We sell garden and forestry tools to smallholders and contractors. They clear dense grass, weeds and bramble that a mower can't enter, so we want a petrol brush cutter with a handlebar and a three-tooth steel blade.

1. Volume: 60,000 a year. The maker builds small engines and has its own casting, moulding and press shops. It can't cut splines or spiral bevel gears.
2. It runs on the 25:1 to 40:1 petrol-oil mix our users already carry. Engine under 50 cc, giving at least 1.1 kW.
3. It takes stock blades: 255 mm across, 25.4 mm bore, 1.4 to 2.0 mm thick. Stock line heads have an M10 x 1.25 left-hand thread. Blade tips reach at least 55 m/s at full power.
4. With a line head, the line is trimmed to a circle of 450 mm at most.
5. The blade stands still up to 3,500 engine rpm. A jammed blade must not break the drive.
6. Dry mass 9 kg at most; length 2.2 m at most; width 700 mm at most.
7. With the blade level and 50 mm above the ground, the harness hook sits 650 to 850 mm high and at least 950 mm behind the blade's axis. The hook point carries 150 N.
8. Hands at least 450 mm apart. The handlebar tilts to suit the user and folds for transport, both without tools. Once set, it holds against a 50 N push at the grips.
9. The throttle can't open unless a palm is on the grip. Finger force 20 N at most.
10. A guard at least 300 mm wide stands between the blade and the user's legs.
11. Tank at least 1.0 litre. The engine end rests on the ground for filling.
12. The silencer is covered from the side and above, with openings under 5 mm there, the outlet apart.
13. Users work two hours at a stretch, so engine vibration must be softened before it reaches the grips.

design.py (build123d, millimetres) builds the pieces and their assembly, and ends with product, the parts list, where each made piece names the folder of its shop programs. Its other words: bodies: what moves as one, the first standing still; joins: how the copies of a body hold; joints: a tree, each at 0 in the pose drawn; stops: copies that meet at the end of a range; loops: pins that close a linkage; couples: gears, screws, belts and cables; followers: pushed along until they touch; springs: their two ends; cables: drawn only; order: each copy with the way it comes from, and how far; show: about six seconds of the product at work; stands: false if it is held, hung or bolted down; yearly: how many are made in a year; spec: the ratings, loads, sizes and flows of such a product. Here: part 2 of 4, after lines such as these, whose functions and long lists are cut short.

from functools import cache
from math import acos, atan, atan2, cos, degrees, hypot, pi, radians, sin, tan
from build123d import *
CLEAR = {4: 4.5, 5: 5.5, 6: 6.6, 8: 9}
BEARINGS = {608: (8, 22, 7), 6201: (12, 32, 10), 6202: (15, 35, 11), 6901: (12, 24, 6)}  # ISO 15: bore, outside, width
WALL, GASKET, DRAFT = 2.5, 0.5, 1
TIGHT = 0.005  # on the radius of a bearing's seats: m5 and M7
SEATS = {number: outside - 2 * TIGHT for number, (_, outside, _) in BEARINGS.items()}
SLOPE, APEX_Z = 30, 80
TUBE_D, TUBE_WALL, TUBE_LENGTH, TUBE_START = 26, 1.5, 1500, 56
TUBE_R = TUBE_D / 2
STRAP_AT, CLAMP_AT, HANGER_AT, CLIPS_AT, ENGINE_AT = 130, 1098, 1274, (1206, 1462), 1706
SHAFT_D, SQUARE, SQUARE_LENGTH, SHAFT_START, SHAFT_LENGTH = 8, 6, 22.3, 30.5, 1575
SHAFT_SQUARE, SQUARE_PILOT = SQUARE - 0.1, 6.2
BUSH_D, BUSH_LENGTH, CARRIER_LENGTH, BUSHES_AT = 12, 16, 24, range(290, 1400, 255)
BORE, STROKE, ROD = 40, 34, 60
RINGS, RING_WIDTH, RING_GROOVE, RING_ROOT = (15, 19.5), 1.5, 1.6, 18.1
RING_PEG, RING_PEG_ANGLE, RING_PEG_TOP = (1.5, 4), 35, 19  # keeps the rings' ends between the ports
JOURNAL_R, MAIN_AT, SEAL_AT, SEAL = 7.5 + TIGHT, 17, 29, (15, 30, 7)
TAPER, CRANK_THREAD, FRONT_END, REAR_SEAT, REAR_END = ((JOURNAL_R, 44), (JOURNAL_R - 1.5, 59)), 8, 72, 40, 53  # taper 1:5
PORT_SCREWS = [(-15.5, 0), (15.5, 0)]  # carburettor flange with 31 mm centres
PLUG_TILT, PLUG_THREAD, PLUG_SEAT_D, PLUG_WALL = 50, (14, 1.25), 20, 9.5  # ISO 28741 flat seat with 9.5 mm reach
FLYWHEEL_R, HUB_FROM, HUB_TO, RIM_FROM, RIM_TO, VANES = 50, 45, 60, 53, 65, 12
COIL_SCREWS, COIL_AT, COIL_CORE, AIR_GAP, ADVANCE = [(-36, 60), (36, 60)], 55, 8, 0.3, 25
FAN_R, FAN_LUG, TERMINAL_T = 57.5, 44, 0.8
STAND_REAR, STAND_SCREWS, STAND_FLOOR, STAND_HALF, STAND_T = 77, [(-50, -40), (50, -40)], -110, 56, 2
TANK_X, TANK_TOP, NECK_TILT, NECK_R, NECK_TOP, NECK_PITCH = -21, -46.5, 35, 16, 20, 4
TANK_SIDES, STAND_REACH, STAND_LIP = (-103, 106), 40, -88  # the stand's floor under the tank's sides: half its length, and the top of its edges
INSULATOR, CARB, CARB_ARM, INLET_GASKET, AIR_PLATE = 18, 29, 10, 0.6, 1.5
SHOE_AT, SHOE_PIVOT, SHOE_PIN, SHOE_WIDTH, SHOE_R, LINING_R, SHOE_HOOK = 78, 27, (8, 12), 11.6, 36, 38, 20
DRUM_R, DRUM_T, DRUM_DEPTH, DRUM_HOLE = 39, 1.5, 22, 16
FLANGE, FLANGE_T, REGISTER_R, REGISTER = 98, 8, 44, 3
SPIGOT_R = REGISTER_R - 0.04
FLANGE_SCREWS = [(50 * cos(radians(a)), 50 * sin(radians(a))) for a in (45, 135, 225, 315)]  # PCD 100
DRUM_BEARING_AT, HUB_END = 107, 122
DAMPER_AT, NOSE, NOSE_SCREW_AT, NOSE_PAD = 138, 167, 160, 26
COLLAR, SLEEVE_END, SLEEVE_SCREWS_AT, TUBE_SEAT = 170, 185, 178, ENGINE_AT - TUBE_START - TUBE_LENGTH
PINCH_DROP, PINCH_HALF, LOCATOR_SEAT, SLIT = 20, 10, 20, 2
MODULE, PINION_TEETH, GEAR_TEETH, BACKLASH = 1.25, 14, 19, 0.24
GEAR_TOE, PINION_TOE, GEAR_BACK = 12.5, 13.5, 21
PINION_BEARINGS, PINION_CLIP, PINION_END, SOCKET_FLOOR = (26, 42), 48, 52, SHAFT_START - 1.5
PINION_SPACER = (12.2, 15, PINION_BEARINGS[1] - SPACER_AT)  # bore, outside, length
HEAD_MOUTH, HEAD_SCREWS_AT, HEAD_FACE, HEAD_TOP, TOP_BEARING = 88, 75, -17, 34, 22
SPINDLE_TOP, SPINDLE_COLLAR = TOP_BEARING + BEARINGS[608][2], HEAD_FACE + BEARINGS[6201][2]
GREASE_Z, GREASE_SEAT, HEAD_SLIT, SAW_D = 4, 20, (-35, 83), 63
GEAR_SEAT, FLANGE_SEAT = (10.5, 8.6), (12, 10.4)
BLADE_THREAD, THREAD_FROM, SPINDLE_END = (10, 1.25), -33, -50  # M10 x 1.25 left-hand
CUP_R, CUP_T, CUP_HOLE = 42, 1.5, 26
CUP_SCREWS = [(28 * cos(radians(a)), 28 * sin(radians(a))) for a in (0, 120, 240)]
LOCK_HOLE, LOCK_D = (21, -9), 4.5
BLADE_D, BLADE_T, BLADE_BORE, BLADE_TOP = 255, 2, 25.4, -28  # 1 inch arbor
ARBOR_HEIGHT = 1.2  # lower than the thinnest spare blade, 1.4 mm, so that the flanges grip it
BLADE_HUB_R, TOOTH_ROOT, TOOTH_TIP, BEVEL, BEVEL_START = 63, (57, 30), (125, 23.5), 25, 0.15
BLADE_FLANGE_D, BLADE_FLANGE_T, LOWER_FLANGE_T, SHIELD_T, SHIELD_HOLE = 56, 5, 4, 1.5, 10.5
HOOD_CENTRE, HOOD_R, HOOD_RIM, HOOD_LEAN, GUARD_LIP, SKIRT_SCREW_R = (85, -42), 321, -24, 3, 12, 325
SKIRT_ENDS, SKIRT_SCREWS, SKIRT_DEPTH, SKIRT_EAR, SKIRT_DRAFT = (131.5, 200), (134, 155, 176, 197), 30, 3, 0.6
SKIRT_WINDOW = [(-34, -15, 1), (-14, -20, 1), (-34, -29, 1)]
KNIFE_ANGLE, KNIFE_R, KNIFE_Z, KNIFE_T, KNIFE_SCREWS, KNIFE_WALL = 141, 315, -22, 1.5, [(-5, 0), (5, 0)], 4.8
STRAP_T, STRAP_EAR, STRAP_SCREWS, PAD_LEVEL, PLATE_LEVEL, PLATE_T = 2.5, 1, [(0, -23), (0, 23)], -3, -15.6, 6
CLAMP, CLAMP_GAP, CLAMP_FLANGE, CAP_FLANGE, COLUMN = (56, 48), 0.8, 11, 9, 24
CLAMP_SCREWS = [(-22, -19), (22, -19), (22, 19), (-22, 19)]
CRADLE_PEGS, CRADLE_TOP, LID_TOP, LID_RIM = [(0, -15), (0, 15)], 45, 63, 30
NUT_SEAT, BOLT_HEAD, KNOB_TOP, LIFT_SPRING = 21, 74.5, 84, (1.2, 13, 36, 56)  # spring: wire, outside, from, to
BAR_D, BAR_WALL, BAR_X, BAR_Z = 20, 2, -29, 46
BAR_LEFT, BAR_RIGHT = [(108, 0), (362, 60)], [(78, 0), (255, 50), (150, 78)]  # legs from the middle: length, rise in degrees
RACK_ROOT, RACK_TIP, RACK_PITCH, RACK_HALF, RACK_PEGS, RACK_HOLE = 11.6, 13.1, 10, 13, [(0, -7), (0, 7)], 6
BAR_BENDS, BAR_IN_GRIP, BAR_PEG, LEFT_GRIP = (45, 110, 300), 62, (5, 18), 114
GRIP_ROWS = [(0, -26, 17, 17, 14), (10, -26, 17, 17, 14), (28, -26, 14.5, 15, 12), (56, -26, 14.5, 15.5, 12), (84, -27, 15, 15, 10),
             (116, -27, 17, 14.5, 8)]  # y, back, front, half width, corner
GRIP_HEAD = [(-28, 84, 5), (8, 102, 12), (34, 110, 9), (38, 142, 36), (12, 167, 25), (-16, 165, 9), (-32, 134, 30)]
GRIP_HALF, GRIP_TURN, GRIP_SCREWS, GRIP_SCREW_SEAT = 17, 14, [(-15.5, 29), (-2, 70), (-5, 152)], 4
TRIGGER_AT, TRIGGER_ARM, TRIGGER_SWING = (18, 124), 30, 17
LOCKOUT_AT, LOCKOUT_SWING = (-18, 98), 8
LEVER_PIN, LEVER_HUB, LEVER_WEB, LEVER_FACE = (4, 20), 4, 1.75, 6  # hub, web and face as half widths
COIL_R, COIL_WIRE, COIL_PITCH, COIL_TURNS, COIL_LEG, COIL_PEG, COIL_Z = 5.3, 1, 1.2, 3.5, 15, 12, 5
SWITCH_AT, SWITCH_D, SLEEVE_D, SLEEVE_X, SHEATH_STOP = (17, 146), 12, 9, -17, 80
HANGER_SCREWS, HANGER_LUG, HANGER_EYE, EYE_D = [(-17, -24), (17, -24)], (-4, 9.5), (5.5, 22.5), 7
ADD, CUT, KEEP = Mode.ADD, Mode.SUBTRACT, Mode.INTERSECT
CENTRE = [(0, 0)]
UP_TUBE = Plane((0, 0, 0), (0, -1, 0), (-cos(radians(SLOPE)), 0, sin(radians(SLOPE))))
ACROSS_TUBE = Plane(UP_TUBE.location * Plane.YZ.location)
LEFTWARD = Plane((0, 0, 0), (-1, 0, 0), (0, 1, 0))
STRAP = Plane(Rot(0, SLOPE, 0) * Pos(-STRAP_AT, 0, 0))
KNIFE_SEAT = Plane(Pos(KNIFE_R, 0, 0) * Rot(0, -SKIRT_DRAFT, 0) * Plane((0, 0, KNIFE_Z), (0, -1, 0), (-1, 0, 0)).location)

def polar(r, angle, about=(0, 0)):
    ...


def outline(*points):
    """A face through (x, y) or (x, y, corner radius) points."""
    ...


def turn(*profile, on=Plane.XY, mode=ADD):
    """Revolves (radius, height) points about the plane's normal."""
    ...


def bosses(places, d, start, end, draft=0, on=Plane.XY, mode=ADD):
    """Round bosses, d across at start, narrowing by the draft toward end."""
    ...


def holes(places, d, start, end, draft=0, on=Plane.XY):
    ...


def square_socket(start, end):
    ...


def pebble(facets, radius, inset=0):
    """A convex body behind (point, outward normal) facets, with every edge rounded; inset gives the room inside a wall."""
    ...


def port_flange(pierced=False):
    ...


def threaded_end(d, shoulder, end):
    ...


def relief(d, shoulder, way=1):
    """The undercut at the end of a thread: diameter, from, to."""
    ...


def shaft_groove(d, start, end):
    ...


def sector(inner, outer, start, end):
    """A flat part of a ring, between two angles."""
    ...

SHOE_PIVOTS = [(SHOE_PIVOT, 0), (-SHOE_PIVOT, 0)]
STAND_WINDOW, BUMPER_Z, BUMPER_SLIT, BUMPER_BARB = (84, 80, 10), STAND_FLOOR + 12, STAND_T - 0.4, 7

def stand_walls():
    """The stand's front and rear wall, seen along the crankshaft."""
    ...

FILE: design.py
def make_stand():
    with BuildPart() as part:
        with BuildSketch(Plane.XZ):
            for t, mode in ((STAND_T, ADD), (0, CUT)):
                add(outline((-STAND_REAR - t, 0), (-STAND_REAR - t, STAND_FLOOR - t, STAND_T + t), (FAN_LUG + t, STAND_FLOOR - t, STAND_T + t),
                            (FAN_LUG + t, 0)), mode=mode)
        extrude(amount=70, both=True)
        front, rear = stand_walls()
        add(Solid.extrude(Plane.YZ * front.face(), (100, 0, 0)) + Solid.extrude(Plane.YZ * rear.face(), (-100, 0, 0)), mode=KEEP)
        with BuildSketch(Plane.YZ.offset(TANK_X), mode=Mode.PRIVATE) as reach:  # floor beneath the tank's sides; its turned-up edges hold them
            for t, mode in ((STAND_T, ADD), (0, CUT)):
                right, left = TANK_SIDES[0] - 0.2 - t, TANK_SIDES[1] + 0.2 + t
                add(outline((right, STAND_LIP), (right, STAND_FLOOR - t, STAND_T + t), (left, STAND_FLOOR - t, STAND_T + t), (left, STAND_LIP)), mode=mode)
        extrude(reach.sketch, STAND_REACH, both=True)
        with BuildSketch(Plane.XY.offset(STAND_FLOOR)):
            with Locations(((FAN_LUG - STAND_REAR) / 2, 0)):
                RectangleRounded(*STAND_WINDOW)
        extrude(amount=-STAND_T, mode=CUT)
    return part.part


@cache
def make_stand_bumper():
    with BuildPart() as part:
        with BuildSketch(Plane.XY.offset(-11)):
            with Locations((-2, 0)):  # its back cushions the tank
                RectangleRounded(18, 18, 3)
        extrude(amount=16, taper=2)
        fillet(part.edges().group_by(Axis.Z)[-1], 2)
        with Locations((0, 0, -6)):
            Box(BUMPER_SLIT, 30, 12, mode=CUT)
        bosses([(0, -BUMPER_BARB)], 5.8, -BUMPER_SLIT / 2, 0, 20, Plane.YZ)  # snaps into a hole in the stand
    return part.part


# Clutch, tube and shaft

@cache
def make_clutch_shoe():
    with BuildPart() as part:
        with BuildSketch():
            add(sector(31, SHOE_R, 8, 160))
            with Locations(SHOE_PIVOTS[0]):
                Circle(7.5)
            add(outline((24, 4), (34, 1), polar(35, 8), polar(33, 35)))
            add(outline((-25, 7.5, 1), polar(32, 145), polar(SHOE_R, 160), (-34.5, 7.5, 1)))  # toe: rests on the other shoe's eye
            with Locations(SHOE_PIVOTS[0]):
                Circle(SHOE_PIN[0] / 2 + 0.05, mode=CUT)
        extrude(amount=SHOE_WIDTH)
        with BuildSketch(Plane((0, SHOE_HOOK, SHOE_WIDTH / 2))):  # a tab thin enough for the spring's hook
            add(outline((-2.8, -3, 1.5), (2.8, -3, 1.5), (3, -0.1), (5, 0.6), (6.5, 32 - SHOE_HOOK), (-6.5, 32 - SHOE_HOOK), (-5, 0.6), (-3, -0.1)))
            with Locations((0, 1.6)):
                Circle(1.6, mode=CUT)
        extrude(amount=1.8, both=True)
    return part.part


@cache
def make_shoe_lining():
    with BuildPart() as part:
        with BuildSketch():
            add(sector(SHOE_R, LINING_R, 40, 140))
            Polygon((-25, 20), (25, 20), (23, 40), (-23, 40), mode=KEEP)
        extrude(amount=SHOE_WIDTH)
    return part.part


CLUTCH_SPRING = (2.3, 12)  # wire, outside


def make_clutch_spring():
    return make_ring(CLUTCH_SPRING[1] - 2 * CLUTCH_SPRING[0], CLUTCH_SPRING[1], 2 * SHOE_HOOK)


def cup_profile(radius, depth, corner, grown=0, flare=0):
    """The inside of a drawn cup that opens downward from z = 0, or with grown its outside."""
    lean = radians(flare)
    rim = radius + grown * tan(pi / 4 - lean / 2)
    return [(0, grown), (rim, grown, corner + grown), (rim + (depth + grown) * tan(lean), -depth), (0, -depth)]


DRUM = dict(radius=DRUM_R, depth=DRUM_DEPTH, corner=4)
CUP = dict(radius=CUP_R - CUP_T, depth=7.5, corner=3.5)
SHIELD = dict(radius=22, depth=16.5, corner=4.5)


def drawn_cup(cup, t, hole):
    turn(*cup_profile(**cup, grown=t))
    turn(*cup_profile(**cup), mode=CUT)
    holes(CENTRE, hole, 0, t)


def make_clutch_drum():
    with BuildPart() as part:
        drawn_cup(DRUM, DRUM_T, DRUM_HOLE)
    return part.part


HUB_CLIP = DRUM_BEARING_AT + BEARINGS[6202][2]
DRUM_HUB = [(DRUM_HOLE / 2 - 0.05, FLANGE), (DRUM_HOLE / 2 - 0.05, FLANGE + DRUM_T), (12, FLANGE + DRUM_T), (12, 102.5), (10, 104), (10, DRUM_BEARING_AT),
            (JOURNAL_R, DRUM_BEARING_AT), (JOURNAL_R, HUB_END - 0.8), (JOURNAL_R - 0.5, HUB_END)]
# Circlip grooves, DIN 471 and 472: diameter, from, to
HUB_GROOVE, PINION_GROOVE = (14.3, HUB_CLIP, HUB_CLIP + 1.1), (11.5, PINION_CLIP, PINION_CLIP + 1.1)
HOUSING_GROOVE, HEAD_GROOVE = (37, DRUM_BEARING_AT - 1.6, DRUM_BEARING_AT), (25.2, PINION_CLIP, PINION_CLIP + 1.3)


def make_drum_hub():
    with BuildPart() as part:
        turn((0, FLANGE), *DRUM_HUB, (0, HUB_END))
        shaft_groove(*HUB_GROOVE)
        square_socket(FLANGE, HUB_END)
    return part.part


def clutch_housing_casting():
    with BuildPart() as part:
        turn((0, FLANGE - REGISTER), (REGISTER_R + 0.4, FLANGE - REGISTER), (REGISTER_R + 0.5, FLANGE - 0.5), (46, FLANGE - 0.5), (45.7, 105),
             (44.6, 105), (44.3, 111, 3), (40, 113, 2), (24.2, 156, 6), (24, NOSE), (0, NOSE))
        with BuildSketch(Plane.XY.offset(FLANGE - 0.5)):
            RectangleRounded(86, 86, 8)
        extrude(amount=FLANGE_T + 0.5, taper=2)
        for angle in (45, 135):  # ribs down the cone
            for z, across, width in ((110, 89, 4), (157, 53, 2.4)):
                with BuildSketch(Plane.XY.offset(z)):
                    Rectangle(across, width, rotation=angle)
            loft()
        with BuildSketch(Plane.XY.offset(148)):  # pad for the damper screw
            with Locations((0, -20)):
                RectangleRounded(11, 2 * (NOSE_PAD - 20) + 1.4, 2)
        extrude(amount=NOSE - 148, taper=DRAFT)
        turn((41.8, 94), (41.6, 107, 2), (37, 110.5, 2), (25.4, 143), (23, 143), (22, 102.3), (17.25, 102.3), (17, HUB_CLIP - 0.4), (14, HUB_CLIP - 0.4),
             (14.1, 121), (18, 121), (18.4, DAMPER_AT), (20, DAMPER_AT), (20.5, NOSE), (0, NOSE), (0, 94), mode=CUT)
        holes(FLANGE_SCREWS, CLEAR[6] + 0.4, FLANGE - 0.5, FLANGE + FLANGE_T, 1.5)
    return part.part


def make_clutch_housing():
    with BuildPart() as part:
        add(clutch_housing_casting())
        turn((SPIGOT_R, 90), (70, 90), (70, FLANGE), (SPIGOT_R, FLANGE), mode=CUT)
        holes(CENTRE, SEATS[6202], FLANGE, HUB_CLIP)
        holes(CENTRE, *HOUSING_GROOVE)
        holes([(0, NOSE_SCREW_AT)], 5, 0, 30, on=Plane.XZ)
        holes([(0, NOSE_SCREW_AT)], 10, NOSE_PAD, 30, on=Plane.XZ)
    return part.part


def make_damper():
    with BuildPart() as part:
        turn((15.5, DAMPER_AT), (20.3, DAMPER_AT), (20.8, NOSE), (23.5, NOSE), (23.5, COLLAR, 1.5), (16, COLLAR))
        holes([(0, NOSE_SCREW_AT)], 5, 0, 30, on=Plane.XZ)
    return part.part


def sleeve_casting():
    with BuildPart() as part:
        bosses(CENTRE, 32.4, COLLAR, DAMPER_AT, 0.9)
        bosses(CENTRE, 34, COLLAR, SLEEVE_END, 0.7)
        with BuildSketch(Plane.XY.offset(COLLAR)):  # pinch lugs, and a pad for the locating screw
            with Locations((0, -PINCH_DROP + 3)):
                RectangleRounded(2 * PINCH_HALF + 1, 20, 2)
                Rectangle(3.5, 20, mode=CUT)
            with Locations((15, 0)):
                RectangleRounded(2 * (LOCATOR_SEAT - 15) + 1, 11, 2)
        extrude(amount=SLEEVE_END - COLLAR, taper=0.7)
        turn((0, DAMPER_AT), (10.8, DAMPER_AT), (11, TUBE_SEAT), (TUBE_R - 0.9, TUBE_SEAT), (TUBE_R - 0.3, SLEEVE_END), (0, SLEEVE_END), mode=CUT)
    return part.part


def make_tube_sleeve():
    with BuildPart() as part:
        add(sleeve_casting())
        holes(CENTRE, TUBE_D, TUBE_SEAT, SLEEVE_END)
        holes([(0, NOSE_SCREW_AT)], 8, 0, 30, on=Plane.XZ)
        with BuildSketch(Plane.XZ):
            add(outline((-SLIT / 2, NOSE_SCREW_AT), (SLIT / 2, NOSE_SCREW_AT), (SLIT / 2, SLEEVE_END), (-SLIT / 2, SLEEVE_END)))
        extrude(amount=30, mode=CUT)
        pinch, locator = [(-PINCH_DROP, SLEEVE_SCREWS_AT)], [(0, SLEEVE_SCREWS_AT)]
        holes(pinch + locator, 5, 0, 25, on=Plane.YZ)
        holes(pinch, CLEAR[5], 0, -25, on=Plane.YZ)
        holes(pinch, 10, -PINCH_HALF, -25, on=Plane.YZ)
        holes(locator, 10, LOCATOR_SEAT, 25, on=Plane.YZ)
    return part.part


TUBE_HOLES, TUBE_HOLE_D = [(0, HEAD_SCREWS_AT - TUBE_START), (0, ENGINE_AT - SLEEVE_SCREWS_AT - TUBE_START)], 6


def make_tube():
    with BuildPart() as part:
        with BuildSketch():
            Circle(TUBE_R - 0.02)
            Circle(TUBE_R - TUBE_WALL, mode=CUT)
        extrude(amount=TUBE_LENGTH)
        holes(TUBE_HOLES, TUBE_HOLE_D, 0, -TUBE_D, on=Plane.YZ)  # for the locating screws
    return part.part


def make_drive_shaft():
    with BuildPart() as part:
        with BuildSketch():
            Circle(SHAFT_D / 2)
            Rectangle(SHAFT_SQUARE, SHAFT_SQUARE, mode=KEEP)
        extrude(amount=SHAFT_LENGTH)
        bosses(CENTRE, SHAFT_D, SQUARE_LENGTH, SHAFT_LENGTH - SQUARE_LENGTH)
    return part.part


def make_shaft_bush():
    return make_ring(SHAFT_D + 0.15, BUSH_D, BUSH_LENGTH)


@cache
def make_bush_carrier():
    lip, bore, rim = (CARRIER_LENGTH - BUSH_LENGTH) / 2, BUSH_D / 2 - 0.2, TUBE_R - TUBE_WALL + 0.3
    with BuildPart() as part:
        turn((bore - 0.2, -lip), (rim - 1, -lip), (rim, 1 - lip), (rim, 1), (9, 3), (9, BUSH_LENGTH / 2), (bore, BUSH_LENGTH / 2), (bore, 0), (bore - 0.2, -0.2))
        mirror(about=Plane.XY.offset(BUSH_LENGTH / 2))
    return part.part


# Gearhead

def gear_room(stock=0, prints=0):
    """The two bores of the gear housing: stock is left on the seats, and prints carry the core."""
    lower, upper, pinion, tube = (d / 2 - stock for d in (SEATS[6201], SEATS[608], SEATS[6901], TUBE_D))
    with BuildPart() as part:
        turn((0, HEAD_FACE - prints), (lower, HEAD_FACE - prints), (lower, SPINDLE_COLLAR - stock), (13.8, SPINDLE_COLLAR - stock), (13.8, TOP_BEARING),
             (upper, TOP_BEARING), (upper, SPINDLE_TOP - stock), (8, SPINDLE_TOP - stock), (8, 30.5), (0, 30.5))
        turn((0, 8), (11, 12), (11, PINION_BEARINGS[0] + stock), (pinion, PINION_BEARINGS[0] + stock), (pinion, TUBE_START + stock), (tube, TUBE_START + stock),
             (tube, HEAD_MOUTH + prints), (0, HEAD_MOUTH + prints), on=UP_TUBE)
    return part.part

def gear_housing_form():
    with BuildPart() as part:
        with BuildSketch(Plane.XY.offset(HEAD_FACE - 2)) as flange:  # three-cornered flange
            with Locations(polar(-62, 60)):
                Circle(86)
            for angle in (180, 300):
                with Locations(polar(-62, angle)):
                    Circle(86, mode=KEEP)
            fillet(flange.vertices(), 6)
        extrude(amount=12)
        with BuildSketch(Plane.YZ):
            Polygon((0, HEAD_FACE - 2), (40, HEAD_FACE - 0.6), (40, -10.8), (0, -9.4), (-40, -10.8), (-40, HEAD_FACE - 0.6))
        extrude(amount=40, both=True, mode=KEEP)
        turn((0, -12), (20, -12), (19.5, -5, 2), (17.3, -3), (17.3, 24, 2), (15, 26), (15, HEAD_TOP, 2), (0, HEAD_TOP + 0.6))
        turn((0, 6), (15, 10), (15.5, 36), (16.3, 37), (16.3, 58), (17.2, 60), (17.2, HEAD_MOUTH + 0.6), (0, HEAD_MOUTH + 1.4), on=UP_TUBE)
        with BuildSketch(Plane(Rot(0, SLOPE, 0) * Plane.XZ.location)):  # pinch lugs
            with Locations((-HEAD_SCREWS_AT, -PINCH_DROP + 5)):
                SlotCenterToCenter(10, 14, rotation=90)
        extrude(amount=PINCH_HALF + 0.5, both=True, taper=2)
        bosses([(HEAD_SCREWS_AT, 0)], 13, 0, LOCATOR_SEAT, 2, Plane(Rot(0, SLOPE, 0) * LEFTWARD.location))
        bosses([(0, GREASE_Z)], 14, 0, GREASE_SEAT, 2, Plane.XZ)
    return part.part

def make_gear_housing():
    pinch, locator = [(-PINCH_DROP, HEAD_SCREWS_AT)], [(0, HEAD_SCREWS_AT)]
    with BuildPart() as part:
        add(gear_housing_form())
        split(bisect_by=Plane.XY.offset(HEAD_FACE))
        split(bisect_by=UP_TUBE.offset(HEAD_MOUTH), keep=Keep.BOTTOM)
        add(gear_room(), mode=CUT)
        holes(CENTRE, *HEAD_GROOVE, on=UP_TUBE)
        holes([HEAD_SLIT], SAW_D, -SLIT / 2, SLIT / 2, on=ACROSS_TUBE)
        holes(pinch + locator, 5, 0, -25, on=ACROSS_TUBE)
        holes(pinch, CLEAR[5], 0, 25, on=ACROSS_TUBE)
        holes(pinch, 10, PINCH_HALF, 25, on=ACROSS_TUBE)
        holes([(0, GREASE_Z)], 6, 0, 25, on=Plane.XZ)
        holes(CUP_SCREWS, 5, HEAD_FACE, -8)
        holes([LOCK_HOLE], LOCK_D, HEAD_FACE, -8)
    return part.part


def bevel_teeth(teeth, mate, toe, first_gap):
    """A straight bevel wheel with its apex at the origin."""
    between, pressure = radians(90 - SLOPE), radians(20)
    cone = atan2(sin(between), mate / teeth + cos(between))
    reach, virtual = MODULE * teeth / 2 / sin(cone), MODULE * teeth / 2 / cos(cone)
    tip, slope = MODULE * (teeth / 2 + cos(cone)), tan(cone + atan(MODULE / reach))
    turn((0, toe), (toe * slope, toe), (tip, tip / slope), (tip + 0.06, GEAR_BACK), (0, GEAR_BACK))

    def flank(height, side):
        r = virtual + height * MODULE
        roll = acos(min(1, virtual * cos(pressure) / r))
        half = (pi * MODULE + BACKLASH) / 4 / virtual + tan(roll) - roll - tan(pressure) + pressure
        return r * cos(half) - virtual, side * r * sin(half)

    with BuildSketch(mode=Mode.PRIVATE) as gap:
        with BuildLine():
            for side in (-1, 1):
                Spline([flank(height, side) for height in (-0.5, -0.1, 0.3, 0.7, 1.15)])
            Line(flank(1.15, -1), flank(1.15, 1))
            FilletPolyline(flank(-0.5, -1), flank(-1.25, -1), flank(-1.25, 1), flank(-0.5, 1), radius=0.3 * MODULE)
        make_face()
    ends = [Rot(0, degrees(cone), 0) * Pos(0, 0, reach * f) * gap.sketch.wire().scale(f, (0, 0, 0)) for f in (0.5, 1.3)]
    with PolarLocations(0, teeth, first_gap):
        add(Solid.make_loft(ends), mode=CUT)


PINION_SHANK = [(7.9, GEAR_BACK), (7.8, PINION_BEARINGS[0]), (6 + TIGHT, PINION_BEARINGS[0]), (6 + TIGHT, PINION_END - 0.8), (5.6, PINION_END)]


def pinion_moulding(shank):
    with BuildPart() as part:
        bevel_teeth(PINION_TEETH, GEAR_TEETH, PINION_TOE, 90 + 180 / PINION_TEETH)
        turn((0, GEAR_BACK), *shank, (0, PINION_END))
        holes(CENTRE, SQUARE_PILOT, 0, SOCKET_FLOOR)
        square_socket(SOCKET_FLOOR, PINION_END)
    return part.part


def make_pinion():
    with BuildPart() as part:
        add(pinion_moulding(PINION_SHANK))
        shaft_groove(*PINION_GROOVE)
    return part.part


def make_pinion_spacer():
    """Holds the two bearings apart, against the overhung teeth's load."""
    return make_ring(*PINION_SPACER)


def flatted(seat, play=0):
    with BuildSketch() as sketch:
        Circle((seat[0] + play) / 2)
        Rectangle(20, seat[1] + play, mode=KEEP)
    return sketch.sketch


def make_bevel_gear():
    with BuildPart() as part:
        bevel_teeth(GEAR_TEETH, PINION_TEETH, GEAR_TOE, 180)
        bosses(CENTRE, 12.5, GEAR_BACK, TOP_BEARING)
        extrude(flatted(GEAR_SEAT, 0.15), TOP_BEARING, mode=CUT)
    return part.part


SPINDLE = [(3.5, SPINDLE_TOP), (4 + TIGHT / 2, SPINDLE_TOP - 0.8), (4 + TIGHT / 2, TOP_BEARING - 0.3), (GEAR_SEAT[0] / 2, TOP_BEARING - 0.3),
           (GEAR_SEAT[0] / 2, GEAR_TOE), (6.5, GEAR_TOE), (6.5, -2.5), (8.5, -4.5), (8.5, SPINDLE_COLLAR), (6 + TIGHT, SPINDLE_COLLAR), (6 + TIGHT, THREAD_FROM),
           *threaded_end(BLADE_THREAD[0], THREAD_FROM, SPINDLE_END)]
SPINDLE_FLATS = [(GEAR_SEAT[1], GEAR_TOE, TOP_BEARING), (FLANGE_SEAT[1], HEAD_FACE + 0.5, THREAD_FROM)]


def make_spindle():
    with BuildPart() as part:
        turn((0, SPINDLE_TOP), *SPINDLE, (0, SPINDLE_END))
        shaft_groove(*relief(BLADE_THREAD[0], THREAD_FROM, -1))
        for across, start, end in SPINDLE_FLATS:
            with BuildSketch(Plane.XY.offset(start)):
                with GridLocations(0, across + 4, 1, 2):
                    Rectangle(20, 4)
            extrude(amount=end - start, mode=CUT)
    return part.part


def make_anti_wrap_cup():
    with BuildPart() as part:
        drawn_cup(CUP, CUP_T, CUP_HOLE)
        holes(CUP_SCREWS, CLEAR[5], 0, CUP_T)
        holes([LOCK_HOLE], LOCK_D, 0, CUP_T)
    return part.part


def make_upper_flange():
    with BuildPart() as part:
        bosses(CENTRE, BLADE_FLANGE_D, 0, BLADE_FLANGE_T)
        bosses(CENTRE, 18, 0, HEAD_FACE - BLADE_TOP)
        bosses(CENTRE, BLADE_BORE - 0.15, 0, -ARBOR_HEIGHT)
        extrude(flatted(FLANGE_SEAT, 0.15), 20, both=True, mode=CUT)
        holes([LOCK_HOLE, (-LOCK_HOLE[0], -LOCK_HOLE[1])], LOCK_D, 0, BLADE_FLANGE_T)  # a pin here locks the spindle
    return part.part


def blade_outline():
    edge = Vector(TOOTH_TIP) - Vector(TOOTH_ROOT)
    (x0, y0, _), (x1, y1, _) = Vector(TOOTH_ROOT) - edge * 0.3, Vector(TOOTH_TIP) + edge * 0.1
    with BuildSketch() as sketch:
        Circle(BLADE_HUB_R)
        with PolarLocations(0, 3):
            Polygon((x0, -y0), (x1, -y1), (x1, y1), (x0, y0))
        Circle(BLADE_D / 2, mode=KEEP)
        fillet(sketch.vertices().sort_by_distance((0, 0, 0))[:6], 3)
        Circle(BLADE_BORE / 2, mode=CUT)
    return sketch.sketch


def make_blade():
    edge, run = Vector(TOOTH_TIP) - Vector(TOOTH_ROOT), BLADE_T / tan(radians(BEVEL))
    bevel = Solid.extrude(Plane(Vector(TOOTH_ROOT) + edge * BEVEL_START, (0, 0, 1), edge) * outline((BLADE_T, 0), (0, run), (0, -1), (BLADE_T, -1)), edge)
    with BuildPart() as part:
        extrude(blade_outline(), BLADE_T)
        with PolarLocations(0, 3):  # both edges of each tooth are ground, so the blade can be turned over
            add([bevel, bevel.mirror(Plane.XZ)], mode=CUT)
    return part.part


def make_lower_flange():
    with BuildPart() as part:
        with BuildSketch():
            Circle(BLADE_FLANGE_D / 2)
            add(flatted(FLANGE_SEAT, 0.3), mode=CUT)
        extrude(amount=LOWER_FLANGE_T)
    return part.part


def make_nut_shield():
    with BuildPart() as part:
        drawn_cup(SHIELD, SHIELD_T, SHIELD_HOLE)
    return part.part


# Guard

GUARD_PLAN = [(-200, -164), (-186, -129, 60), (-150, -84, 90), (-97, -52, 28), (-94, 50, 200), (-104, 125, 200), (-126, 208), (-280, 208), (-280, -190)]
GUARD_HUMP = [(STRAP.offset(PAD_LEVEL).origin, STRAP.z_dir), ((-150, 0, 66), (-0.35, -0.1, 1)), ((-200, 0, 42), (-0.8, 0, 1)), ((-219, 0, 10), (-1, 0.2, 0.25)),
              ((-110, -36, 55), (-0.1, -1, 0.8)), ((-110, 40, 55), (0.3, 1, 0.6)), ((-40, 0, 0), (1, 0, 0)), ((0, 0, -10), (0, 0, -1))]
GUARD_BEADS = [[(-120, -40), (-168, -66), (-200, -100), (-250, -122)], [(-122, 50), (-128, 110), (-140, 145), (-185, 185)]]


def hood(inset=0):
    with BuildPart() as part:
        turn((100, -20), (HOOD_R + 2 - inset, -20), (HOOD_R - 5 - 0.9 * inset, 52 - inset, 24 - inset), (100, 66 - inset),
             on=Plane(Pos(*HOOD_CENTRE, HOOD_RIM) * Rot(HOOD_LEAN, 0, 0)))
    return part.part


@cache
def guard_form(inset=0):
    with BuildPart() as beads:
        for line in GUARD_BEADS:
            with BuildSketch(Plane.XY.offset(HOOD_RIM - 4)):
                with BuildLine():
                    FilletPolyline(line, radius=50)
                    offset(amount=11 - inset)
                make_face()
            extrude(amount=84, taper=3)
        add(hood(inset - 4), mode=KEEP)
    with BuildPart() as part:
        add(hood(inset))
        add(beads.part)
        add(pebble(GUARD_HUMP, 15, inset))
        with BuildSketch(Plane.XY.offset(HOOD_RIM - inset)):
            add(outline(*GUARD_PLAN))
            if inset:
                offset(amount=-inset)
        extrude(amount=110, taper=1.5, mode=KEEP)
        holes(CENTRE, TUBE_D + 2 * inset, 60, 260, on=UP_TUBE)
    return part.part


SKIRT_PLACES = [polar(SKIRT_SCREW_R, angle, HOOD_CENTRE) for angle in SKIRT_SCREWS]


def make_guard():
    with BuildPart() as seat:  # ribs that keep the guard square on its plate
        with BuildSketch(Plane(STRAP.offset(PLATE_LEVEL).origin).offset(-8)):
            Rectangle(22, 12)
            with GridLocations(0, 58, 1, 2):
                Rectangle(22, 1.6)
        extrude(amount=35, taper=-0.6)
        split(bisect_by=STRAP.offset(PLATE_LEVEL))
    with BuildPart() as part:
        add(guard_form())
        bosses(SKIRT_PLACES, 10, HOOD_RIM, HOOD_RIM + 14, DRAFT)
        add(guard_form(WALL) - seat.part, mode=CUT)
        add(hood(GUARD_LIP), mode=CUT)  # open toward the blade, under a stiffening lip
        holes(SKIRT_PLACES, 3.4, HOOD_RIM, HOOD_RIM + 11.5, 0.5)
        holes([tuple(STRAP.from_local_coords((x, y, PAD_LEVEL - WALL / 2)))[:2] for x, y in STRAP_SCREWS], 9.5, 30, 80)
    return part.part


def knife_screw_room():
    with BuildPart() as part:
        bosses(KNIFE_SCREWS, CLEAR[4], 0, -KNIFE_WALL, on=KNIFE_SEAT)
        with BuildSketch(KNIFE_SEAT.offset(-KNIFE_WALL)):
            SlotCenterPoint((0, 0), KNIFE_SCREWS[1], 9)
        extrude(amount=-60)
    return part.part


def make_skirt():
    with BuildPart() as part:
        with BuildSketch():
            add(sector(HOOD_R - 3.2, HOOD_R, *(angle - KNIFE_ANGLE for angle in SKIRT_ENDS)))
        extrude(amount=-APEX_Z - HOOD_RIM, taper=SKIRT_DRAFT)
        with BuildSketch(Plane.YZ):  # the end by the knife reaches lower, round a window
            Polygon((-60, -62), (400, -62), (400, -SKIRT_DEPTH), (-12, -SKIRT_DEPTH))
            add(outline(*SKIRT_WINDOW))
        extrude(amount=400, mode=CUT)
        with BuildSketch():
            for angle in SKIRT_SCREWS:
                with PolarLocations(SKIRT_SCREW_R, 1, angle - KNIFE_ANGLE):
                    RectangleRounded(12, 14, 3)
                    Circle(2.3, mode=CUT)
        extrude(amount=-SKIRT_EAR)
        with BuildSketch():  # seat for the knife
            with Locations((KNIFE_R + 2, 0)):
                Rectangle(4, 20)
        extrude(amount=-SKIRT_DEPTH, taper=SKIRT_DRAFT)
        add(knife_screw_room(), mode=CUT)
    return part.part


KNIFE = (24, 14, 26)  # blade, width, foot
KNIFE_HOLE, KNIFE_BEND = 15, 2.5


def make_line_knife():
    blade, width, foot = KNIFE
    with BuildPart() as part:
        with BuildSketch(Plane.XZ):
            add(outline((0, 0, KNIFE_BEND + KNIFE_T), (blade, 0), (blade, KNIFE_T), (KNIFE_T, KNIFE_T, KNIFE_BEND), (KNIFE_T, foot), (0, foot)))
        extrude(amount=width / 2, both=True)
        with BuildSketch(Plane.XZ):
            Polygon((blade, 0), (blade, KNIFE_T), (blade - KNIFE_T / tan(radians(BEVEL)), KNIFE_T))
        extrude(amount=width, both=True, mode=CUT)
        holes([(0, KNIFE_HOLE + x) for x, _ in KNIFE_SCREWS], CLEAR[4], 0, KNIFE_T, on=Plane.YZ)
    return part.part


def strap_section(grown=0):
    """What lies under the guard strap, or with grown under its top."""
    with BuildSketch() as sketch:
        Circle(TUBE_R + grown)
        add(outline((-45, -25), (45, -25), (45, STRAP_EAR + grown), (-45, STRAP_EAR + grown)))
        fillet([v for v in sketch.vertices() if abs(v.X) < 20], 2 * STRAP_T - grown)
    return sketch.sketch


STRAP_PLAN = [(-14, -32, 3), (13, -32, 3), (13, -12, 2), (41, -12, 3), (41, 12, 3), (13, 12, 2), (13, 32, 3), (-14, 32, 3)]


def make_guard_strap():
    with BuildPart() as part:
        with BuildSketch(Plane.YZ):
            add(strap_section(STRAP_T))
            add(strap_section(), mode=CUT)
        extrude(amount=50, both=True)
        with BuildSketch():
            add(outline(*STRAP_PLAN))
        extrude(amount=20, mode=KEEP)
        holes(STRAP_SCREWS, CLEAR[6], 0, 5)
    return part.part


def make_guard_plate():
    with BuildPart() as part:
        with BuildSketch():
            RectangleRounded(18, 60, 5)
            with Locations(STRAP_SCREWS):
                Circle(3, mode=CUT)
        extrude(amount=PLATE_T)
    return part.part


# Handles

def saddle(flange):
    """Half of the clamp round the tube."""
    bosses(CENTRE, TUBE_D + 8, -40, 40, on=Plane.YZ)
    Box(80, 80, 2 * flange)
    extrude(Pos(0, 0, CLAMP_GAP) * outline(*[(x * CLAMP[0] / 2, y * CLAMP[1] / 2, 5.5) for x, y in ((-1, -1), (1, -1), (1, 1), (-1, 1))]), 20, taper=2, mode=KEEP)


def clamp_base_casting():
    with BuildPart() as part:
        saddle(CLAMP_FLANGE)
        bosses(CENTRE, 46, CLAMP_GAP, COLUMN, 2)
        with BuildSketch(Plane.XY.offset(COLUMN)):  # pockets; the cradle's keys drop into them
            with Locations(CRADLE_PEGS):
                SlotOverall(22, 7)
        extrude(amount=-13, taper=2, mode=CUT)
        with BuildSketch():
            with GridLocations(0, 36.5, 1, 2):
                SlotOverall(31, 5)
        extrude(amount=7.5, taper=3, mode=CUT)
        with BuildSketch(Plane.XY.offset(COLUMN)):
            with GridLocations(30, 0, 2, 1):
                SlotOverall(20, 7, rotation=90)
        extrude(amount=-7, taper=2, mode=CUT)
        holes(CENTRE, TUBE_D, -40, 40, on=Plane.YZ)
        with BuildSketch():  # captive nut
            RegularPolygon(6.95, 6, major_radius=False)
        extrude(amount=NUT_SEAT, taper=DRAFT, mode=CUT)
        holes(CENTRE, CLEAR[8], 0, COLUMN)
        holes(CLAMP_SCREWS, 3.8, 0, CLAMP_FLANGE, DRAFT)
    return part.part


def make_clamp_base():
    with BuildPart() as part:
        add(clamp_base_casting())
        holes(CLAMP_SCREWS, 5, 0, CLAMP_FLANGE)
    return part.part


def make_clamp_cap():
    with BuildPart() as part:
        saddle(CAP_FLANGE)
        holes(CENTRE, TUBE_D, -40, 40, on=Plane.YZ)
        holes(CLAMP_SCREWS, CLEAR[5] + 0.4, 0, CAP_FLANGE, 1.5)
    return part.part


def teardrop(radius):
    """Plan of the cradle and its lid: round in front, drawn out under the handlebar."""
    back = BAR_X + 5 - radius
    return outline((radius, -radius, radius - 0.5), (radius, radius, radius - 0.5), (back, radius, radius - 13), (back, -radius, radius - 13))


ALONG_BAR = Plane.XZ.shift_origin((BAR_X, 0, BAR_Z))
BAR_SQUEEZE = 0.03  # how far the tightened lid presses into the bar


def make_bar_cradle():
    with BuildPart() as part:
        with BuildSketch(Plane.XY.offset(COLUMN)):
            add(teardrop(19.5))
        extrude(amount=CRADLE_TOP - COLUMN, taper=1.5)
        bosses(CENTRE, 46, COLUMN, COLUMN + 4, 3)
        with BuildSketch(Plane.XY.offset(CRADLE_TOP)):
            add(teardrop(15))
        extrude(amount=COLUMN + 4 - CRADLE_TOP, taper=2, mode=CUT)
        bosses(CENTRE, 21, COLUMN, CRADLE_TOP - 3, 2)
        holes(CENTRE, LIFT_SPRING[1] + 1.5, CRADLE_TOP, LIFT_SPRING[2], 2)
        holes(CENTRE, CLEAR[8] + 0.4, LIFT_SPRING[2], COLUMN, DRAFT)
        with BuildSketch(Plane.XY.offset(COLUMN)):
            with Locations(CRADLE_PEGS):
                SlotOverall(21.6, 6.6)
        extrude(amount=-3, taper=3)
        holes(CENTRE, BAR_D, -30, 30, on=ALONG_BAR)
    return part.part


def bar_notch():
    with BuildPart() as part:
        with BuildSketch(ALONG_BAR):
            Circle(BAR_D / 2)
            Polygon(polar(BAR_D / 2, 3), polar(BAR_D / 2, 177), (-11, -19), (11, -19))
        extrude(amount=30, both=True)
    return Pos(0, 0, -BAR_SQUEEZE) * part.part


def rack_section(grown=0):
    """Teeth across the top of the handlebar; grown gives their room in the lid."""
    teeth = [polar((RACK_TIP if angle % RACK_PITCH else RACK_ROOT) + grown, angle) for angle in range(50, 131, RACK_PITCH // 2)]
    return ALONG_BAR * outline((7.8, 0), *teeth, (-7.8, 0))


def make_bar_rack():
    with BuildPart() as part:
        extrude(rack_section(), RACK_HALF, both=True)
        holes(CENTRE, BAR_D, -30, 30, on=ALONG_BAR)
        bosses(RACK_PEGS, RACK_HOLE - 0.1, RACK_ROOT - 0.5, 5.5, DRAFT, Plane((BAR_X, 0, BAR_Z)))
    return part.part


def make_clamp_lid():
    with BuildPart() as part:
        with BuildSketch(Plane.XY.offset(LID_RIM)):
            add(teardrop(23))
        extrude(amount=LID_TOP - LID_RIM, taper=1.5)
        fillet(part.edges().group_by(Axis.Z)[-1], 3)
        with BuildSketch(Plane.XY.offset(LID_RIM)):
            add(teardrop(19.8))
        extrude(amount=LID_TOP - 4 - LID_RIM, taper=1.5, mode=CUT)
        with BuildSketch(Plane.XY.offset(LID_TOP - 4)):  # the lid rocks on this heel as the knob draws it down
            with Locations((17, 0)):
                Rectangle(6, 14)
        extrude(amount=CRADLE_TOP + 4 - LID_TOP, taper=2)
        with BuildSketch(Plane.XY.offset(LID_TOP - 4)):  # jaws that squeeze the bar and stay clear of the cradle
            with Locations((BAR_X, 0)), GridLocations(0, 35, 1, 2):
                Rectangle(32, 7)
            add(teardrop(21), mode=KEEP)
        extrude(amount=BAR_Z + 6 - LID_TOP, taper=2)
        with BuildSketch(Plane((BAR_X, 0, LID_TOP - 4))):  # teeth that lock the bar's tilt
            Rectangle(6.8, 30)
        extrude(amount=-2)
        extrude(rack_section(0.25), RACK_HALF + 0.3, both=True, mode=CUT)
        bosses(CENTRE, 17, LID_TOP - 4, LIFT_SPRING[3], 3)
        holes(CENTRE, CLEAR[8] + 0.4, LIFT_SPRING[3], LID_TOP, 2)
        add(bar_notch(), mode=CUT)
    return part.part


def make_lift_spring():
    wire, outside, start, end = LIFT_SPRING
    return make_ring(outside - 2 * wire, outside, end - start)


def knob_outline(inset=0):
    with BuildSketch() as sketch:
        Circle(27)
        with PolarLocations(33, 3, 30):
            Circle(16, mode=CUT)
        fillet(sketch.vertices().filter_by(lambda v: abs(v.Y) > 0.1), 6)
        if inset:
            offset(amount=-inset)
    return sketch.sketch


KNOB_FOOT, KNOB_SKIRT, KNOB_BOLT = LID_TOP + 1.6, 68.5, (8, 60)


def make_knob():
    with BuildPart() as part:
        with BuildSketch(Plane.XY.offset(KNOB_SKIRT)):
            add(knob_outline())
        extrude(amount=KNOB_TOP - KNOB_SKIRT, taper=2)
        fillet(part.edges().group_by(Axis.Z)[-1], 3.5)
        with BuildSketch(Plane.XY.offset(KNOB_SKIRT)):
            add(knob_outline(WALL))
        extrude(amount=KNOB_TOP - KNOB_SKIRT - 3, taper=2, mode=CUT)
        bosses(CENTRE, 19.5, KNOB_TOP - 3, KNOB_FOOT, 2)
        add(Pos(0, 0, BOLT_HEAD) * make_hex_bolt(*KNOB_BOLT), mode=CUT)
    return part.part


def bar_corners():
    """The handlebar's corners from its left end to its right: (to the left, up)."""
    sides = []
    for legs in (BAR_LEFT, [(length, 180 - rise) for length, rise in BAR_RIGHT]):
        sides.append([(0, 0)])
        for leg in legs:
            sides[-1].append(polar(*leg, sides[-1][-1]))
    return sides[0][:0:-1] + sides[1][1:]


LEFT_END = Plane((0, *bar_corners()[0]), (1, 0, 0), (0, *polar(1, BAR_LEFT[-1][1]))).location

RIGHT_GRIP = Pos(0, *bar_corners()[-1]) * Rot(180 - BAR_RIGHT[-1][1], 0, 0) * Pos(0, -BAR_IN_GRIP) * Rot(0, -GRIP_TURN, 0)


def make_handlebar():
    with BuildPart() as part:
        with BuildLine(Plane.YZ):
            FilletPolyline(bar_corners(), radius=BAR_BENDS)
        with BuildSketch(LEFT_END):
            Circle(BAR_D / 2)
            Circle(BAR_D / 2 - BAR_WALL, mode=CUT)
        sweep()
        holes([(0, BAR_PEG[1])], BAR_PEG[0], -BAR_D, BAR_D, on=Plane(RIGHT_GRIP))
        holes(RACK_PEGS, RACK_HOLE, 0, BAR_D)
    return part.part


def make_left_grip():
    with BuildPart() as part:
        with BuildSketch(Plane.XZ):
            add(outline((BAR_D / 2 - 0.5, 0), (18, 0, 2), (18, 7, 3), (13.5, 12, 6), (16.5, 58, 300), (13.5, 100, 10), (21, 109, 2), (21, LEFT_GRIP, 2),
                        (0, LEFT_GRIP), (0, LEFT_GRIP - 4), (BAR_D / 2 - 0.5, LEFT_GRIP - 4)))
        revolve()
    return part.part

@cache
def grip_form(inset=0):
    """The right half of the control grip, solid; inset gives the room inside."""
    with BuildPart() as part:
        with BuildSketch():
            add(outline(*GRIP_HEAD))
            if inset:
                offset(amount=-inset)
        extrude(amount=GRIP_HALF - inset, taper=3)
        fillet(part.edges().group_by(Axis.Z)[-1], 3.8 - inset)
        for y, back, front, half, corner in GRIP_ROWS:
            with BuildSketch(Plane.XZ.rotated((-1.5, 0, 0)).offset(-max(y, inset))):
                add(outline((back + inset, -5), (front - inset, -5), (front - inset - 1, half - inset + y / 38, corner - inset),
                            (back + inset + 1, half - inset + y / 38, corner - inset)))
        loft()
        split(bisect_by=Plane.XY)
    return part.part


def lever_point(pivot, x, y, swing=0):
    return polar(hypot(x, y), degrees(atan2(y, x)) + swing, pivot)


PEG_OFFSET = COIL_R + COIL_WIRE / 2 + 2
TRIGGER_STOPS = [[lever_point(TRIGGER_AT, -23, side * y, swing) for y in (8.5, 5.5)] for side, swing in ((-1, 0), (1, -TRIGGER_SWING))]
SPRING_PEGS = [lever_point(TRIGGER_AT, -COIL_PEG, PEG_OFFSET), lever_point(LOCKOUT_AT, COIL_PEG, PEG_OFFSET)]


def grip_openings():
    """Room for the trigger, the lockout, the handlebar and the cable sleeve."""
    with BuildPart() as part:
        with BuildSketch():
            add(outline((6, 64), (36, 64), (29, 114), (6, 114)))
            add(outline((-36, 49), (-20, 49), (-20, 95), (-36, 95)))  # the lockout's tip lands on the shell below this
        extrude(amount=LEVER_FACE + 0.4, taper=2)
        bosses(CENTRE, BAR_D, 1, -BAR_IN_GRIP, on=Plane.XZ)
        bosses([(SLEEVE_X, 0)], SLEEVE_D - 1, 1, -6, on=Plane.XZ)  # pinches the sleeve
    return part.part


@cache
def grip_shell():
    """What the two shells share, as the right one."""
    with BuildPart() as inside:
        with BuildSketch():  # ribs that hold the bar
            with Locations([(1, y) for y in (BAR_PEG[1], 40, BAR_IN_GRIP - 5)]):
                Rectangle(20, 1.6)
            with Locations((-8, SHEATH_STOP)):  # the throttle cable's sheath bears on this one
                Rectangle(16, 2)
            for stop in TRIGGER_STOPS:  # these stand edge on to the trigger's tail
                SlotCenterPoint(*stop, 2.9)
        extrude(amount=GRIP_HALF, taper=-0.6)
        holes([(TRIGGER_AT[0] - TRIGGER_ARM, SHEATH_STOP)], 2.8, 0, 4, DRAFT)
        bosses([lever_point(LOCKOUT_AT, 19, -12)], 3.95, 0, GRIP_HALF, -0.5)
        bosses(SPRING_PEGS, 3.9, LEVER_HUB + 0.2, GRIP_HALF, -0.5)
        bosses([TRIGGER_AT, LOCKOUT_AT], 8, LEVER_HUB + 0.2, GRIP_HALF, -0.5)
        bosses(GRIP_SCREWS, 8, 0, GRIP_HALF, -0.5)
        add(grip_form(WALL / 2), mode=KEEP)
    with BuildPart() as part:
        add(grip_form())
        add(grip_form(WALL), mode=CUT)
        add(inside.part)
        add(grip_openings(), mode=CUT)
        bosses([(0, BAR_PEG[1])], BAR_PEG[0] - 0.1, 14.5, 7, 0.5)
        holes([TRIGGER_AT, LOCKOUT_AT], LEVER_PIN[0], 0, LEVER_PIN[1] / 2 + 0.3)
    return part.part


def make_right_grip_shell():
    with BuildPart() as part:
        add(grip_shell())
        holes(GRIP_SCREWS, 2.8, 0, 10.5, 0.5)
    return part.part


def make_left_grip_shell():
    with BuildPart() as wells:
        bosses(GRIP_SCREWS, 10.4, 1.5, GRIP_HALF, -0.5)
        add(grip_form(WALL / 3), mode=KEEP)
    with BuildPart() as part:
        add(grip_shell())
        add(wells.part)
        holes(GRIP_SCREWS, 7, GRIP_SCREW_SEAT, GRIP_HALF + 1, -DRAFT)
        holes(GRIP_SCREWS, 3.8, 0, GRIP_SCREW_SEAT)
        holes([SWITCH_AT], SWITCH_D, 10, GRIP_HALF)
        mirror(about=Plane.XY, mode=Mode.REPLACE)
    return part.part


def lever(web, face, peg_x, side):
    """A lever about the origin: a thin web, a wide face for the hand, a hub, and a peg for its spring."""
    extrude(outline(*web), LEVER_WEB)
    extrude(outline(*face), LEVER_FACE, taper=DRAFT)
    bosses(CENTRE, 9, 0, LEVER_HUB, DRAFT)
    mirror(about=Plane.XY)
    bosses([(peg_x, -PEG_OFFSET)], 4.1, 0, side * (COIL_Z + 2), 0.5)
    holes(CENTRE, LEVER_PIN[0] + 0.2, -LEVER_HUB, LEVER_HUB)


def make_trigger():
    with BuildPart() as part:
        lever([(5, 4, 3), (-34.5, 4, 0.5), (-34.5, -4, 3), (-18, -4, 1), (-15, -11, 2), (-3, -14, 4), (2, -38, 20), (14, -54), (6.5, -35, 20), (7, -14)],
              [(8.5, -12), (5, -12), (4, -36, 36), (14, -57), (17.2, -55.3, 1.5), (7.5, -35.3, 32)], -COIL_PEG, 1)
        holes([(-TRIGGER_ARM, 0)], 4, -LEVER_WEB, LEVER_WEB)  # for the cable's nipple
    return part.part


def make_lockout():
    with BuildPart() as part:
        lever([(-4, 34.5, 1.5), (-4, 0), (-11.5, -7), (-15.5, -29), (-16.3, -44), (-12.5, -44), (-3, -20), (0, -10), (22, -10, 1.5), (22, -4, 1.5),
               (6, -4), (0.5, 6), (0.5, 30.3), (4.5, 30.3), (4.5, 32), (2, 34.5)],
              [(-9.5, -5), (-12.5, -5, 1), (-17.5, -30, 60), (-18, -52, 1), (-15, -52, 1), (-14.5, -30, 57)], COIL_PEG, -1)
    return part.part


LEG_TIPS = [(COIL_R, -COIL_LEG, 0), (-COIL_R, -COIL_LEG, COIL_PITCH * COIL_TURNS)]


@cache
def make_lever_spring():
    with BuildPart() as part:
        with BuildLine() as wire:
            coil = Helix(COIL_PITCH, COIL_PITCH * COIL_TURNS, COIL_R)
            Line(LEG_TIPS[0], coil @ 0)
            Line(coil @ 1, LEG_TIPS[1])
        with BuildSketch(Plane(LEG_TIPS[0], z_dir=(0, 1, 0))):
            Circle(COIL_WIRE / 2)
        sweep(path=wire.wire())
    return part.part


def make_harness_hanger():
    with BuildPart() as part:
        with BuildSketch(Plane.XZ):  # eye for the harness hook
            add(outline((-12, 14), (20, 14), (15, 30, 7), (-4, 30, 7)))
            with Locations(HANGER_EYE):
                Circle(EYE_D / 2, mode=CUT)
        extrude(amount=3, both=True)
        with BuildSketch():
            Rectangle(50, 5.2)
        extrude(amount=30, taper=DRAFT, mode=KEEP)
        turn((0, -25), (17.5, -24.5, 1), (17.5, -11, 1), (16, -10), (16, 10), (17.5, 11, 1), (17.5, 24.5, 1), (0, 25), on=Plane.YZ)
        with BuildSketch():
            for x, y in HANGER_SCREWS:
                SlotCenterPoint((x, y / 2), (x, y), 12)
        extrude(amount=HANGER_LUG[0], both=True, taper=2)
        bosses(HANGER_SCREWS, 8, 0, HANGER_LUG[1], 2)
        holes(CENTRE, TUBE_D, -30, 30, on=Plane.YZ)
        with Locations((0, -25)):
            Box(60, 30, SLIT, mode=CUT)
        holes(HANGER_SCREWS, 3.8, HANGER_LUG[0], 0)
        holes(HANGER_SCREWS, 3, HANGER_LUG[1], 0, 0.5)
    return part.part


CLIP_WIDTH, CLIP_WALL = 20, 1.6


def clip_section(d, wall=CLIP_WALL):
    """A C that snaps over a tube and holds the cable sleeve against it."""
    with BuildSketch() as sketch:
        for grown, mode in ((wall, ADD), (0, CUT)):
            Circle(d / 2 - 0.25 + grown, mode=mode)
            SlotCenterPoint((d / 2, 0), ((d + SLEEVE_D) / 2, 0), SLEEVE_D + 2 * grown, mode=mode)
        Polygon((0, 0), polar(40, 122), polar(40, 238), mode=CUT)
    return sketch.sketch


@cache
def make_tube_clip(d=TUBE_D):
    with BuildPart() as part:
        extrude(clip_section(d), CLIP_WIDTH / 2, both=True, taper=0.6)
    return part.part


def make_bar_clip():
    return make_tube_clip(BAR_D)


# Bought parts

@cache
def make_ring(bore, outside, width, gap=0):
    """Washers, bushes, seals and coil springs; with a gap, circlips and piston rings."""
    with BuildPart() as part:
        with BuildSketch():
            Circle(outside / 2)
            if bore:
                Circle(bore / 2, mode=CUT)
            if gap:
                Rectangle(outside, gap, align=(Align.MIN, Align.CENTER), mode=CUT)
        extrude(amount=width)
    return part.part


@cache
def make_piston_ring():
    with BuildPart() as part:
        add(make_ring(2 * RING_ROOT + 0.4, BORE - 0.02, RING_WIDTH, 0.3))
        with Locations((RING_PEG_TOP - 0.8, 0)):  # notch for the peg
            Box(2, RING_PEG[0] + 0.3, 5, mode=CUT)
    return part.part


def make_inner_ring(number):
    bore, outside, width = BEARINGS[number]
    return make_ring(bore, bore + 0.32 * (outside - bore), width)


@cache
def make_outer_ring(number):
    bore, outside, width = BEARINGS[number]
    ring = 0.32 * (outside - bore)
    with BuildPart() as part:
        add(make_ring(outside - ring, outside, width))
        add(Pos(0, 0, 0.3) * make_ring(bore + ring + 0.1, outside, width - 0.6))  # the balls and their cage
    return part.part


def hexagon(across, start, end, mode=ADD):
    extrude(Pos(0, 0, start) * outline(*[polar(across / 2 / cos(pi / 6), 60 * k) for k in range(6)]), end - start, mode=mode)


@cache
def make_cap_screw(d, length):
    with BuildPart() as part:
        turn((0, -length), (d / 2 - 0.6, -length), (d / 2, 0.6 - length), (d / 2, 0), (0.75 * d + 0.5, 0), (0.75 * d + 0.5, d, 0.5), (0, d))
        hexagon(d - 1, 0.45 * d, d, CUT)
    return part.part


@cache
def make_pan_screw(d, length, point=0.6):
    with BuildPart() as part:
        high = (0.74 if point < 1 else 0.83) * d
        turn((0, -length), (max(d / 2 - point, 0.1 * d), -length), (d / 2, point - length), (d / 2, 0), (0.95 * d, 0), (0.95 * d, high, 0.4 * d), (0, high))
        with Locations((0, 0, high)):
            for angle in (0, 90):
                Box(0.9 * d, 0.2 * d, 0.8 * d, rotation=(0, 0, angle), mode=CUT)
    return part.part


def make_tapping_screw(d, length):
    return make_pan_screw(d, length, 0.8 * d)


@cache
def make_hex_bolt(d, length):
    with BuildPart() as part:
        bosses(CENTRE, d, -length, 0)
        hexagon(*{6: (10, 0, 4), 8: (13, 0, 5.3)}[d])
    return part.part


@cache
def make_nut(d, with_insert=0):
    across, high = {4: (7, 3.2), 8: (13, 6.8), 10: (16, 8.4)}[d]
    with BuildPart() as part:
        hexagon(across, 0, high)
        if with_insert:
            bosses(CENTRE, 0.94 * across, high, with_insert, 15)
        holes(CENTRE, d, 0, 12)
    return part.part


def make_flange_nut():
    with BuildPart() as part:
        turn((0, 0), (8.9, 0), (8.9, 1.2), (6, 2.5), (0, 2.5))
        hexagon(13, 0, 8)
        holes(CENTRE, CRANK_THREAD, 0, 8)
    return part.part


@cache
def make_shoe_bolt():
    d, length = SHOE_PIN
    with BuildPart() as part:
        turn((0, -11), (3, -11), (3, 0), (d / 2 - 0.01, 0), (d / 2 - 0.01, length), (6.5, length), (6.5, length + 5.5), (0, length + 5.5))
        hexagon(4, length + 2.5, length + 5.5, CUT)
    return part.part


def make_spark_plug():
    with BuildPart() as part:
        turn((0, -10), (1.2, -10), (1.2, -PLUG_WALL), (7, -PLUG_WALL), (7, 0), (9.5, 0), (9.5, 3), (8, 3), (8, 13), (5.5, 15), (5.5, 32), (3, 32), (3, 39), (0, 39))
        hexagon(19, 3, 10)
    return part.part


def make_plug_cap():
    with BuildPart() as part:
        turn((0, 18), (10, 18), (9, 30), (10, 34), (10, 48, 5), (0, 48))
        bosses([(0, 38)], 13, 0, 24, 4, Plane.YZ)
        turn((0, 18), (5.4, 18), (5.4, 32), (3, 32), (3, 39), (0, 39), mode=CUT)
    return part.part


def make_ignition_coil():
    with BuildPart() as part:
        with BuildSketch(Plane.XY.offset(COIL_AT)):
            with Locations((0, COIL_SCREWS[0][1])):
                SlotOverall(83, 11)
            with Locations((-14, 52), (14, 52)):
                Rectangle(8, 16)
            Circle(FLYWHEEL_R + AIR_GAP, mode=CUT)
        extrude(amount=COIL_CORE)
        with BuildSketch(Plane.XY.offset(COIL_AT - 10)):
            with Locations((0, 70)):
                RectangleRounded(34, 26, 5)
        extrude(amount=22)
        holes(COIL_SCREWS, CLEAR[5], COIL_AT, COIL_AT + COIL_CORE)
    return part.part


def make_carburettor():
    with BuildPart() as part:
        extrude(port_flange(), CARB)
        with Locations((0, -2, CARB / 2)):
            Box(24, 36, CARB - 4)
        with Locations((-21, 19, CARB / 2 + CARB_ARM - 1)):  # stop for the cable's sheath
            Box(3, 10, 8)
        with Locations((-16, 15, CARB / 2 + CARB_ARM - 1)):
            Box(10, 2, 8)
        turn((0, 20), (9, 20), (9, 34, 8), (0, 34), on=Plane.XZ.shift_origin((0, 0, CARB / 2)))  # primer bulb
        bosses([(-16, 9), (-16, 20)], 3.5, 12, 20, on=Plane.YZ)  # fuel barbs
        bosses([(-16, 9)], 3.5, -12, -20, on=Plane.YZ)  # pulse barb
        holes(CENTRE, 13, 0, CARB)
        holes([(20, CARB / 2 + CARB_ARM - 1)], 2, -18, -24, on=Plane.YZ)
        holes(PORT_SCREWS, CLEAR[5], 0, CARB)
    return part.part


def make_throttle_lever():
    with BuildPart() as part:
        bosses(CENTRE, 7, 0, 3)
        with BuildSketch(Plane.XY.offset(3)):
            SlotCenterPoint((0, CARB_ARM / 2), (0, CARB_ARM), 7)
        extrude(amount=2)
    return part.part
